I'm back from a distributor that supplies analytical and teaching laboratories. They want a disposable 10 mL syringe with a Luer slip tip, for filtering samples, filling chromatography vials and dosing solvents. It is used once, then thrown away, and sold non-sterile in bulk. They would take 50 million a year.

Their present syringes leave traces of silicone oil and rubber compounds in the samples. That has to stop.

What they need:
- Scale readable to 0.5 mL, with the volume right within 4% from 5 mL up.
- At least 10% usable capacity beyond 10 mL, as ISO 7886-1 asks. A careless pull must not take the plunger out.
- No more than 0.10 mL left behind when emptied.
- Plunger starts at 15 N or less and runs at 10 N or less. Full of water, it must hold its setting either end up.
- Stiff filters: tight at 3 bar for 30 s, with a thumb push of no more than 75 N.
- At least 10 mm of finger room under the thumb rest when empty.
- Closed length up to 110 mm, for their dispensing bins. Mass up to 7 g, because they pay for incineration by weight.
- Water, buffers, ethanol and dilute bleach, at 5 to 40 °C.

The tip must fit standard needle hubs, filters and stopcocks to ISO 80369-7. The male cone has a 6% taper, is 3.925 to 3.990 mm across at its end and is at least 7.5 mm long. The female mouth is 4.270 to 4.315 mm.

Factory cost should stay under 15 US cents.

On our side we have the usual resources of a medical disposables firm: a toolroom, moulding, extrusion, welding, printing, automatic assembly and packing. Outside suppliers cover rubber goods, springs, needles, resins, films and sterilising.

**Design reasoning**

**Sealing without oil or rubber**

The residue complaint decides the layout. The common answer is a barrel, a rod and a rubber stopper running on silicone oil. It seals easily, but it brings in both things the customer wants out, plus a third piece and an oiling station at 50 million a year. A separate plastic seal ring on the rod would cure the residue but keep the third piece. I let the plunger seal by itself: two mouldings, nothing between them.

The barrel has to be seen through and stand ethanol and bleach, so it is a translucent medical polypropylene with a slip agent in the resin. The plunger is white HDPE, which slides on PP without oil. Both resins are cheap, which the 15 cents needs.

The bore comes next. Tip, head, stop, flange, finger room and thumb disc take about 38 mm of the closed length, so the 110 mm limit leaves 72 mm of travel. Eleven millilitres in 72 mm needs 153 mm², a bore of 14 mm. The thumb sets the other end: 75 N less about 10 N of drag, over 0.3 MPa, is 217 mm², or 16.6 mm. I choose 15.4 mm. That is 186 mm², so a millilitre is 5.37 mm of travel and the full scale is 53.7 mm. At 3 bar the push is 0.3 × 186 = 56 N, plus about 10 N of drag, 66 N. I design both pieces for that.

A solid plug pressed into the bore would have almost no give, and its friction would swing with every hundredth of moulding scatter. I use a thin lip instead, about 0.4 mm thick and 1.6 mm long, pointing forward from a 0.55 mm web at the head's rim. It flares to a bead of 15.6 mm, 0.2 mm over the bore. Liquid pressure in the groove inside the lip spreads it harder against the wall. I estimate that it presses with 35 N; at a friction of 0.2 to 0.25 that gives 7 N running and 9 N to start, before pressure adds to it.

The rest of the head is an even 1.5 mm plate that lands on the barrel's front wall. The lip parks in a channel round that wall, so little liquid stays behind. The head's back rim, the heel, clears the bore by 0.1 mm a side and limits how far a side load can crush the lip.

**A bore that can't taper**

A moulded tube usually gets draft inside. Half a degree over 67 mm of travel would open the bore by 2 × 67 × tan 0.5° = 1.17 mm, nearly six times the seal's interference. So the bore is parallel, on a polished core pin that is drawn first while the mould still holds the outside. The outside has only 0.05° and is released by two side jaws. They leave fine seams along the tube, but the Luer cone sits in unsplit steel, so no parting line crosses it.

The tube wall is 0.75 mm. Under a scale mark 0.67 mm is left, and the hoop stress at 3 bar is 0.3 × 7.7 / 0.67 = 3.4 MPa. The flat front wall is harder worked. As a simply supported disc it would see about 40 MPa at 0.75 mm, more than PP bears; at 1.5 mm it sees 10 MPa. The channel for the lip thins its edge to 0.75 mm again, so that corner needs a burst test.

The scale is eleven long marks and ten half-length ones, 0.08 mm deep vees that are filled with ink. They are formed in one jaw, which lifts straight out of them. The zero mark stands at the front edge of the closed seal. Without numerals the user would have to count the long marks, so 1 to 10 are printed beside them when the scale is inked, in figures 2.5 mm high. The zero mark is only 1 mm from the tube's front end, which leaves no room for a figure, and as the first mark it needs none.

A centred tip would be simpler to tool. I put it 5.5 mm off centre, opposite the scale, because the passage then opens close to the bore's edge, and a tilted syringe gathers its last air there. The cone is 3.95 mm at its end and 10 mm long. In a standard hub it wedges 5.3 to 6.1 mm deep, which leaves about 4 mm clear of the front wall. The passage starts at 1.6 mm and widens with the cone, for an even wall.

Two fingers take the 66 N on a flange 30.5 × 19 mm and 2 mm thick. With 33 N in the middle of a wing, 3.2 mm from the tube, the root sees 6 × 33 × 3.2 / (16.3 × 2²) = 10 MPa, with a higher peak in the 0.3 mm fillet. The tube swells by about 0.3 mm a side over its last 6 mm, where the fingers bend it. Each wing has two faint grip ribs.

**Keeping the plunger in**

A low moulded bead at the mouth would be the cheapest stop, stripped off the core and snapped over by the head. But the heel runs 0.1 mm clear of the wall, so a bead of 0.1 mm would not catch it at all. A bead high enough to be a hard stop would have to stretch the barrel off the core, and the seal would be dragged over it at assembly.

So I roll the stop in warm after the plunger is fitted. The mould leaves its material as a low band outside, and the roller presses the band flush. The ring stands 0.6 mm into the bore and overlaps the heel by 0.5 mm a side. Its 45° flank stops the head after 67.3 mm, or 12.5 mL, with the seal still in plain bore. This costs an extra station, and I accept it for a hard stop, though the pull it bears is not yet shown.

The ring's 2 mm land also guides the rod. A solid 14 mm rod would weigh about 11 g alone and cool very slowly. Four ribs in a cross, about 1 mm thick and 14 mm across, run in the 14.2 mm ring with 0.1 mm of play a side. They slope down to an 11 mm neck just inside the mouth. One rib has a rounded shoulder behind the head and a rounded notch further back. The thumb disc is 19.5 mm across and 1.8 mm thick at the rim. The plunger's mould parts along one pair of ribs and is gated on the disc. An unsplit ring forms the bead, so no flash touches the seal.

Nothing is bought but resin, ink and packing. The order is: mould both pieces and let them finish shrinking; treat the tube, ink the scale and print its numerals; press the plunger down the bore through the flared mouth, with the tip open; roll in the ring; sample for leaks and sliding force; pack.

**Against the hand-over note**

- Residue: met for silicone and rubber, since neither is there. The slip agent needs a blank run on the customer's columns.
- Scale and volume: readable, with a mark every 0.5 mL and a printed numeral at each whole one from 1 to 10. The 4% is met at nominal size, with 5.37 mm of travel to the millilitre; a bore 0.2 mm out would alone shift the volume by 2.6%, so production bores are to be gauged.
- Usable capacity: met, 12.5 mL against 11. Plunger retention: a hard stop, pull-out force to be tested.
- Left behind: met, about 0.09 mL (0.035 in the passage, 0.05 round the lip, the rest under the slightly dished head), against 0.10 at nominal size. A gap of 0.05 mm under the head would use up the difference, so emptied samples are to be weighed.
- Sliding force: 9 N and 7 N estimated, to be tested.
- Holding its setting: met; plunger and water weigh 0.13 N, against about 7 N of friction.
- Push at 3 bar: met at 66 N against 75, on the estimated drag. Tightness for 30 s: in doubt under a slanting push; the ring must stand further from the seal, and the result is to be tested.
- Finger room: met, 11.5 mm against 10.
- Closed length: met, 105.2 mm against 110. Mass: met at nominal size, 6.9 g against 7.
- Liquids and temperature: both resins suit the liquids. At 66 N the thumb joint sees about 15 MPa, against a yield near 20 at 40 °C, and is to be tested there for 30 s; the seal is to be tested at 5 and 40 °C, and the ink with ethanol.
- Luer cone: met at nominal size, with a 6% taper, 3.95 mm at the end (3.925 to 3.990) and 10 mm of length (at least 7.5).
- Cost: not costed. Two pieces, plain polyolefins and no oiling serve it; the rolled ring works against it. Resin, cycle times and stations for 50 million a year must be priced against the 15 cents before release.

The weak spots are my own trades. The seal's 0.2 mm is no larger than ordinary moulding scatter, so bore and bead must be gauged cavity by cavity. At 10 mL the rod's leverage is about four to one: 2 N sideways on the thumb disc puts 2 × 75 / 18 = 8 N on the lip, and I expect it to lift at about 17 N. A 66 N push reaches that at 17 × 18 / 75 = 4.1 N sideways, or 3.5° off line. On a barrel and rod 7 mm shorter, with the ring that much nearer the seal, 2.2° would be enough. A thumb may still slant past 3.5°, but each further millimetre adds 0.06 g, and the 7 g leaves room for hardly more. Using the 4.8 mm still free in the closed length would raise the limit to about 4.5°, for 0.3 g. About 0.2 g of that must be saved elsewhere, or the buyer asked to allow it; until then this stays open. The notch lies well back on its rib, since 7 mm nearer the head it would meet the ring at 10 mL. The notch passes the ring near 8.7 mL and the shoulder lies in it at the backstop, so the rod tilts further towards that rib there. The backstop lies beyond the scale, but 8.7 mL falls within a filter push, so the notch must be filled in. With an 8 mm neck and a 1.5 mm disc I would estimate 21 MPa at 66 N where the ribs meet the thumb disc. HDPE has a short-term yield of about 25, but near 20 at 40 °C. The 11 mm neck spreads the push over longer ribs, which leaves 21 × 8 / 11 = 15 MPa, and the 1.8 mm disc bends less over them. That should do for a 30 s push at 40 °C, which is to be tested, but not for a lasting one.

For the buyer: the model that follows shows the marks of the scale but not the numerals, which are only ink.

design.py (build123d, millimetres) builds the pieces and their assembly, and ends with product, the parts list, where each made piece names the folder of its shop programs. Its other words: bodies: what moves as one, the first standing still; joints: a tree, each at 0 in the pose drawn; holds_by: the pair that keeps a setting, or hand, or load; stops: copies that meet at the end of a range; order: each copy with the way it comes from, and how far; show: about six seconds of the product at work; stands: false if it is held, hung or bolted down; set: formed after fitting; yearly: how many are made in a year; spec: the ratings, loads, sizes and flows of such a product; turn: leaves its place by turning.

FILE: design.py
"""Disposable two-part syringe, 10 mL, Luer slip. Both pieces lie along x, tip toward -x, with x = 0 at the barrel's front rim."""
from math import cos, pi, radians, sin, sqrt, tan

from build123d import *


# Barrel
BORE, WALL, LENGTH = 15.4, 0.75, 81.5  # the bore is parallel, so that the seal and the scale are even
BORE_R, TUBE_R = BORE / 2, BORE / 2 + WALL
TUBE_DRAFT, FRONT_ROUND = 0.05, 0.7
FRONT_WALL = 1.5  # thicker than the tube, to bear the pressure
CHANNEL_X, CHANNEL_R, CORNER = WALL, 7.1, 0.25  # floor of the channel round the front wall, in which the lip parks
FLANGE_SPAN, FLANGE_WIDTH, FLANGE_T = 30.5, 19, 2
FLANGE_X = LENGTH - FLANGE_T
COLLAR_LENGTH, COLLAR_RISE = 6, 0.4  # the tube swells toward the flange, where the fingers bend it
COLLAR_X = FLANGE_X - COLLAR_LENGTH
FLANGE_SIDE_R, FLANGE_END_R, FLANGE_CORNER, EDGE_ROUND = 30, 25, 2, 0.3
GRIP_Y, GRIP_PITCH, GRIP_LENGTH, GRIP_WIDTH, GRIP_HEIGHT = 11.5, 2.4, 3, 0.8, 0.2
# Brake ring: rolled in warm once the plunger is in, not moulded, since the core pin can't be drawn past it
RING_X, RING_HEIGHT, RING_LAND = 70, 0.6, 2  # its 45 degree flank stops the head, and its land guides the rod
RING_STEPS = [(RING_X, 0), (RING_X + RING_HEIGHT, RING_HEIGHT), (RING_X + RING_HEIGHT + RING_LAND, RING_HEIGHT), (RING_X + 2 * RING_HEIGHT + RING_LAND, 0)]
MOUTH_FLARE = 0.3  # lead-in for the seal
DRAFT = 1

# Tip: male Luer slip cone, ISO 80369-7
LUER_D, LUER_TAPER, LUER_LENGTH = 3.95, 0.06, 10
TIP_OFFSET, TIP_ROUND, PASSAGE = 5.5, 0.3, 1.6
TIP_AXIS = Axis((0, 0, -TIP_OFFSET), (1, 0, 0))

CAPACITY = 10
ML = 1000 / (pi * BORE_R**2)
STROKE = CAPACITY * ML
ZERO_X = CHANNEL_X + CORNER
TICK_WIDTH, TICK_ARC = 0.4, 54
TICK_DEPTH = 0.08  # engraved and filled with ink; a side jaw of the mould lifts straight out of them

# Plunger
SEAL_OVERSIZE, SEAL_LAND = 0.2, 0.1  # the bead on the lip, over the bore's diameter
SEAL_R, BEAD_BACK_X = BORE_R + SEAL_OVERSIZE / 2, ZERO_X + SEAL_LAND
LIP_R, LIP_T, LIP_EDGE, LIP_LEAD = 7.55, 0.4, 0.25, 0.15  # thin lip that points forward and flares to the bead
HEAD_T, HEEL_R = 1.5, 7.6  # the heel, the head's back rim, takes side loads off the lip
HEAD_WEB, GROOVE_FLOOR, GROOVE_FLARE, GROOVE_ROUND = 0.55, 0.75, 0.1, 0.3  # the web bends with the lip
HEAD_BACK_X = FRONT_WALL + HEAD_T
LIP_X, ROOT_X = ZERO_X - LIP_LEAD, HEAD_BACK_X - HEAD_WEB
RIB_R, NECK_R, NOTCH_R = 7, 5.5, 4.3
RIB_ROOT, RIB_EDGE, ROOT_ROUND = 1.15, 0.9, 0.3
SHOULDER_X, NOTCH_X, NOTCH_WIDTH, NOTCH_ROUND, RIB_CORNER = 4.5, 24.8, 1.4, 0.6, 2
RIB_END_X, NECK_X, NECK_BLEND = 78.3, 80.8, 1.5
THUMB_X, THUMB_D, THUMB_T = 93.2, 19.5, 1.8
TRAVEL = RING_X + BORE_R - HEEL_R - HEAD_BACK_X + (2 - sqrt(2)) * GROOVE_ROUND  # until the rounded heel meets the brake ring

ROLL, TILT, PLUNGER_TURN = 45, 4.11, -15
POSE = Pos(0, 0, TUBE_R - 0.07) * Rot(0, -TILT, 0) * Rot(ROLL, 0, 0)


def tube_r(x):
    """The outside of the tube, which widens toward the flange."""
    return TUBE_R + x * tan(radians(TUBE_DRAFT))


def make_barrel():
    with BuildPart() as barrel:
        # Tube with its collar
        with BuildSketch() as tube:
            Polygon((0, 0), (0, TUBE_R), (COLLAR_X, tube_r(COLLAR_X)), (FLANGE_X, TUBE_R + COLLAR_RISE), (FLANGE_X, 0), align=None)
            fillet(tube.vertices().sort_by_distance((0, TUBE_R))[0], FRONT_ROUND)
        revolve(axis=Axis.X)

        # Finger flange: two wings with arched sides and ends
        with BuildSketch(Plane.YZ.offset(LENGTH)) as flange:
            Rectangle(2 * FLANGE_SPAN, 2 * FLANGE_WIDTH)
            for side in (1, -1):
                with Locations((side * (FLANGE_END_R - FLANGE_SPAN / 2), 0)):
                    Circle(FLANGE_END_R, mode=Mode.INTERSECT)
                with Locations((0, side * (FLANGE_SIDE_R - FLANGE_WIDTH / 2))):
                    Circle(FLANGE_SIDE_R, mode=Mode.INTERSECT)
            fillet([v for v in flange.vertices() if abs(v.X) > 1 and abs(v.Y) > 1], FLANGE_CORNER)
        extrude(amount=-FLANGE_T, taper=DRAFT)
        fillet(barrel.edges().filter_by_position(Axis.X, FLANGE_X - 0.01, FLANGE_X + 0.01), EDGE_ROUND)

        # Grip ribs on the finger side of the wings
        with BuildSketch(Plane.YZ.offset(FLANGE_X)):
            with GridLocations(2 * GRIP_Y, GRIP_PITCH, 2, 2):
                SlotOverall(GRIP_LENGTH, GRIP_WIDTH)
        extrude(amount=-GRIP_HEIGHT, taper=30)

        # Luer cone, opposite the scale
        with BuildSketch(Plane.XY.offset(-TIP_OFFSET)) as cone:
            Polygon((-LUER_LENGTH, 0), (-LUER_LENGTH, LUER_D / 2),
                    (CHANNEL_X, (LUER_D + LUER_TAPER * (LUER_LENGTH + CHANNEL_X)) / 2), (CHANNEL_X, 0), align=None)
            fillet(cone.vertices().sort_by_distance((-LUER_LENGTH, LUER_D / 2))[0], TIP_ROUND)
        revolve(axis=TIP_AXIS)
        fillet(barrel.edges(Select.NEW), TIP_ROUND)

        # Bore, with the lip's channel, the brake ring and the lead-in
        with BuildSketch() as bore:
            Polygon((FRONT_WALL, 0), (FRONT_WALL, CHANNEL_R - (FRONT_WALL - CHANNEL_X)), (CHANNEL_X, CHANNEL_R), (CHANNEL_X, BORE_R),
                    *[(x, BORE_R - rise) for x, rise in RING_STEPS], (FLANGE_X, BORE_R), (LENGTH, BORE_R + MOUTH_FLARE), (LENGTH, 0), align=None)
            fillet([v for v in bore.vertices() if v.X < RING_X / 2 and v.Y > 1], CORNER)
        revolve(axis=Axis.X, mode=Mode.SUBTRACT)

        # Passage through the tip, tapered like the cone for an even wall
        with BuildSketch(Plane.XY.offset(-TIP_OFFSET)):
            Polygon((-LUER_LENGTH, 0), (-LUER_LENGTH, PASSAGE / 2),
                    (FRONT_WALL, (PASSAGE + LUER_TAPER * (LUER_LENGTH + FRONT_WALL)) / 2), (FRONT_WALL, 0), align=None)
        revolve(axis=TIP_AXIS, mode=Mode.SUBTRACT)

        # Ticks: long for whole millilitres, short for halves, all flush at one end
        for first_x, count, arc in ((ZERO_X, CAPACITY + 1, TICK_ARC), (ZERO_X + ML / 2, CAPACITY, TICK_ARC / 2)):
            with BuildSketch(Plane.XY.rotated((90 + TICK_ARC / 2, 0, 0))):
                with Locations(*[(first_x + i * ML, tube_r(first_x + i * ML)) for i in range(count)]):
                    Polygon((-TICK_WIDTH, TICK_DEPTH), (0, -TICK_DEPTH), (TICK_WIDTH, TICK_DEPTH), align=None)
            revolve(axis=Axis((0, 0, 0), (-1, 0, 0)), revolution_arc=arc, mode=Mode.SUBTRACT)
    return barrel.part


def make_plunger():
    with BuildPart() as plunger:
        # Outline of the ribs: straight from the head, then a slope to the neck; it runs into head and thumb disc
        rib_x = HEAD_BACK_X - HEAD_WEB / 2
        with BuildSketch() as outline:
            Polygon((rib_x, 0), (rib_x, RIB_R), (RIB_END_X, RIB_R), (NECK_X, NECK_R), (THUMB_X, NECK_R),
                    (THUMB_X, NECK_R + 2 * NECK_BLEND), (THUMB_X + THUMB_T, NECK_R + 2 * NECK_BLEND), (THUMB_X + THUMB_T, 0), align=None)
            fillet(outline.vertices().sort_by_distance((RIB_END_X, RIB_R))[0], RIB_CORNER)
            fillet(outline.vertices().group_by(Axis.Y)[1], NECK_BLEND)
        revolve(axis=Axis.X)

        # The lower rib has a rounded shoulder behind the head, and a notch
        notch_front, notch_back = NOTCH_X - NOTCH_WIDTH / 2, NOTCH_X + NOTCH_WIDTH / 2
        with BuildSketch(Plane.XY.rotated((180 - 45, 0, 0))) as reliefs:
            Polygon((rib_x, BORE_R), (rib_x, NOTCH_R), (SHOULDER_X, NOTCH_R), (SHOULDER_X, RIB_R),
                    (notch_front, RIB_R), (notch_front, NOTCH_R), (notch_back, NOTCH_R), (notch_back, RIB_R),
                    (notch_back + 2 * RIB_CORNER, RIB_R), (notch_back + 2 * RIB_CORNER, BORE_R), align=None)
            fillet(reliefs.vertices().group_by(Axis.Y)[1].sort_by(Axis.X)[:-1], RIB_CORNER)
            fillet(reliefs.vertices().group_by(Axis.Y)[0], NOTCH_ROUND)
        revolve(axis=Axis.X, revolution_arc=90, mode=Mode.SUBTRACT)

        # Four drafted ribs in a cross
        with BuildSketch(Plane.YZ) as cross:
            with PolarLocations(0, 4):
                Polygon((0, -RIB_ROOT / 2), (BORE_R, -RIB_EDGE / 2), (BORE_R, RIB_EDGE / 2), (0, RIB_ROOT / 2), align=None)
            fillet(cross.vertices().sort_by_distance((0, 0))[:4], ROOT_ROUND)
        extrude(amount=THUMB_X + THUMB_T, mode=Mode.INTERSECT)

        # Head: an even plate that lands on the barrel's front wall; pressure in the groove spreads the lip
        slope = tan(radians(DRAFT))
        root_r, flare_x, edge_r = LIP_R - LIP_T, BEAD_BACK_X + SEAL_R - LIP_R, SEAL_R - LIP_LEAD
        floor_r = root_r - GROOVE_FLOOR
        with BuildSketch() as head:
            Polygon((FRONT_WALL + floor_r * slope, 0), (FRONT_WALL, floor_r - GROOVE_FLARE), (ROOT_X, floor_r), (ROOT_X, root_r),
                    (flare_x, root_r + (ROOT_X - flare_x) * slope), (LIP_X, edge_r - LIP_EDGE), (LIP_X, edge_r),
                    (ZERO_X, SEAL_R), (BEAD_BACK_X, SEAL_R), (flare_x, LIP_R), (ROOT_X, HEEL_R),
                    (HEAD_BACK_X, HEEL_R), (HEAD_BACK_X + HEEL_R * slope, 0), align=None)
            for corner in ((ROOT_X, floor_r), (ROOT_X, root_r), (flare_x, LIP_R), (HEAD_BACK_X, HEEL_R)):
                fillet(head.vertices().sort_by_distance(corner)[0], GROOVE_ROUND)
        revolve(axis=Axis.X)

        # Thumb disc, drafted on both faces
        rise = THUMB_D / 2 * slope
        with BuildSketch() as disc:
            Polygon((THUMB_X - rise, 0), (THUMB_X, THUMB_D / 2), (THUMB_X + THUMB_T, THUMB_D / 2), (THUMB_X + THUMB_T + rise, 0), align=None)
            fillet(disc.vertices().group_by(Axis.Y)[-1], EDGE_ROUND)
        revolve(axis=Axis.X)
    return plunger.part


def at(x, y=0, z=0):
    return list((POSE * Pos(x, y, z)).position)


if __name__ == "__main__":
    assembly = Compound(children=[
        POSE * make_barrel(),  # Barrel-1
        POSE * Rot(PLUNGER_TURN, 0, 0) * make_plunger(),  # Plunger-1
    ])

ALONG = [cos(radians(TILT)), 0, sin(radians(TILT))]
PAIR = ["Plunger-1", "Barrel-1"]
THUMB_RIM, THUMB_BACK = at(THUMB_X + THUMB_T / 2, 0, THUMB_D / 2), at(THUMB_X + THUMB_T)
HANDLE = at(FLANGE_X - 10)
SEAT = (4.29 - LUER_D) / LUER_TAPER  # depth in a female Luer cone with a mouth of 4.29
BREAKAWAY, RUNNING = 9, 7  # newtons: the lip presses with 35, at a friction of 0.25 and 0.2 assumed
AT_STOP = 15  # newtons: as the hand feels a hard stop, the front wall or the brake ring
THROUGH_FILTER, RATED = 40, 66  # newtons: on a filter, and at 3 bar with the lip's drag


def slide_act(name, start, end, grip_at, last_force):
    """The plunger breaks away, runs evenly, and ends with last_force."""
    way = 1 if end > start else -1
    return {"act": name, "joint": "plunger.slide", "from": start, "to": end, "grip": "Plunger-1", "at": grip_at, "hold": "Barrel-1", "by": [PAIR],
            "curve": [[start, 0], [start + 0.2 * way, BREAKAWAY], [start + way, RUNNING], [end - 0.2 * way, RUNNING], [end, last_force]],
            "source": "worked"}


product = {
    "name": "Disposable two-part syringe, 10 mL, Luer slip",
    "yearly": 50_000_000,
    "pieces": {
        # a translucent random PP copolymer with a slip agent
        "Barrel": {"folder": "barrel", "material": "PP medical", "finish": "clear", "set": True},
        "Plunger": {"folder": "plunger", "material": "HDPE", "finish": "white plastic"},
    },
    "bodies": {"barrel": ["Barrel-1"], "plunger": ["Plunger-1"]},
    "joints": [{"name": "plunger", "type": "turn-slide", "on": "barrel", "moves": "plunger", "at": at(ZERO_X), "axis": ALONG,
                "range": {"slide": [0, TRAVEL], "turn": [-180, 180]}, "holds_by": PAIR}],
    "stops": [{"joint": "plunger.slide", "at": end, "between": PAIR} for end in (0, TRAVEL)],
    # the plunger goes into the plain bore; then the brake ring is rolled in behind its head
    "order": [{"put": ["Barrel-1"]}, {"put": ["Plunger-1"], "from": ALONG, "travel": LENGTH + 5}],
    "show": [{"move": {"plunger.slide": STROKE}, "seconds": 3}, {"move": {"plunger.slide": 0}, "seconds": 3}],
    "stands": False,  # held in the hand
    "spec": {
        "mates": [["Barrel-1", "luer male"]],
        "wetted": PAIR, "meets": ["water", "ethanol", "bleach"], "range_c": [5, 40], "bar": 3, "grams": 6.9,
        "loads": [{"in": "Barrel-1", "bar": 3}, {"on": "Plunger-1", "newtons": RATED, "way": [-v for v in ALONG], "at": THUMB_BACK}],
        "flows": [{"of": "water", "bar": 3, "in": at(1 - LUER_LENGTH, 0, -TIP_OFFSET), "out": at(ZERO_X + STROKE / 2), "open": {"plunger.slide": STROKE}, "bore": 1.5}],
        "acts": [
            {"act": "lift", "mate": "bench", "grip": "Barrel-1", "at": HANDLE, "by": ["weight"],
             "curve": [[0, 0.07], [50, 0.07]], "source": "worked"},
            {"act": "luer slip on", "mate": "luer female", "from": 0, "to": SEAT, "grip": "Barrel-1", "at": HANDLE, "hold": "needle hub",
             "by": ["wedging of the Luer cones"], "curve": [[0, 0], [SEAT - 0.5, 0.5], [SEAT, 25]], "source": "usual value"},
            slide_act("syringe plunger draw", 0, STROKE, THUMB_RIM, RUNNING),
            slide_act("syringe plunger clear air", STROKE, STROKE - ML / 2, THUMB_BACK, RUNNING),
            slide_act("syringe plunger dispense", STROKE - ML / 2, 0, THUMB_BACK, AT_STOP),
            {"act": "syringe plunger through a filter", "joint": "plunger.slide", "from": STROKE, "to": 0, "grip": "Plunger-1", "at": THUMB_BACK,
             "hold": "Barrel-1", "by": [PAIR, "back pressure"], "curve": [[STROKE, 0], [STROKE - 2, THROUGH_FILTER], [0, THROUGH_FILTER]], "source": "usual value"},
            slide_act("pull to backstop", 0, TRAVEL, THUMB_RIM, AT_STOP),
            {"act": "luer slip off", "mate": "luer female", "from": SEAT, "to": 0, "grip": "Barrel-1", "at": HANDLE, "hold": "needle hub",
             "by": ["friction of the Luer cones"], "curve": [[SEAT, 0], [SEAT - 0.1, 20], [SEAT - 0.5, 0.5], [0, 0]], "source": "usual value"},
        ],
    },
}
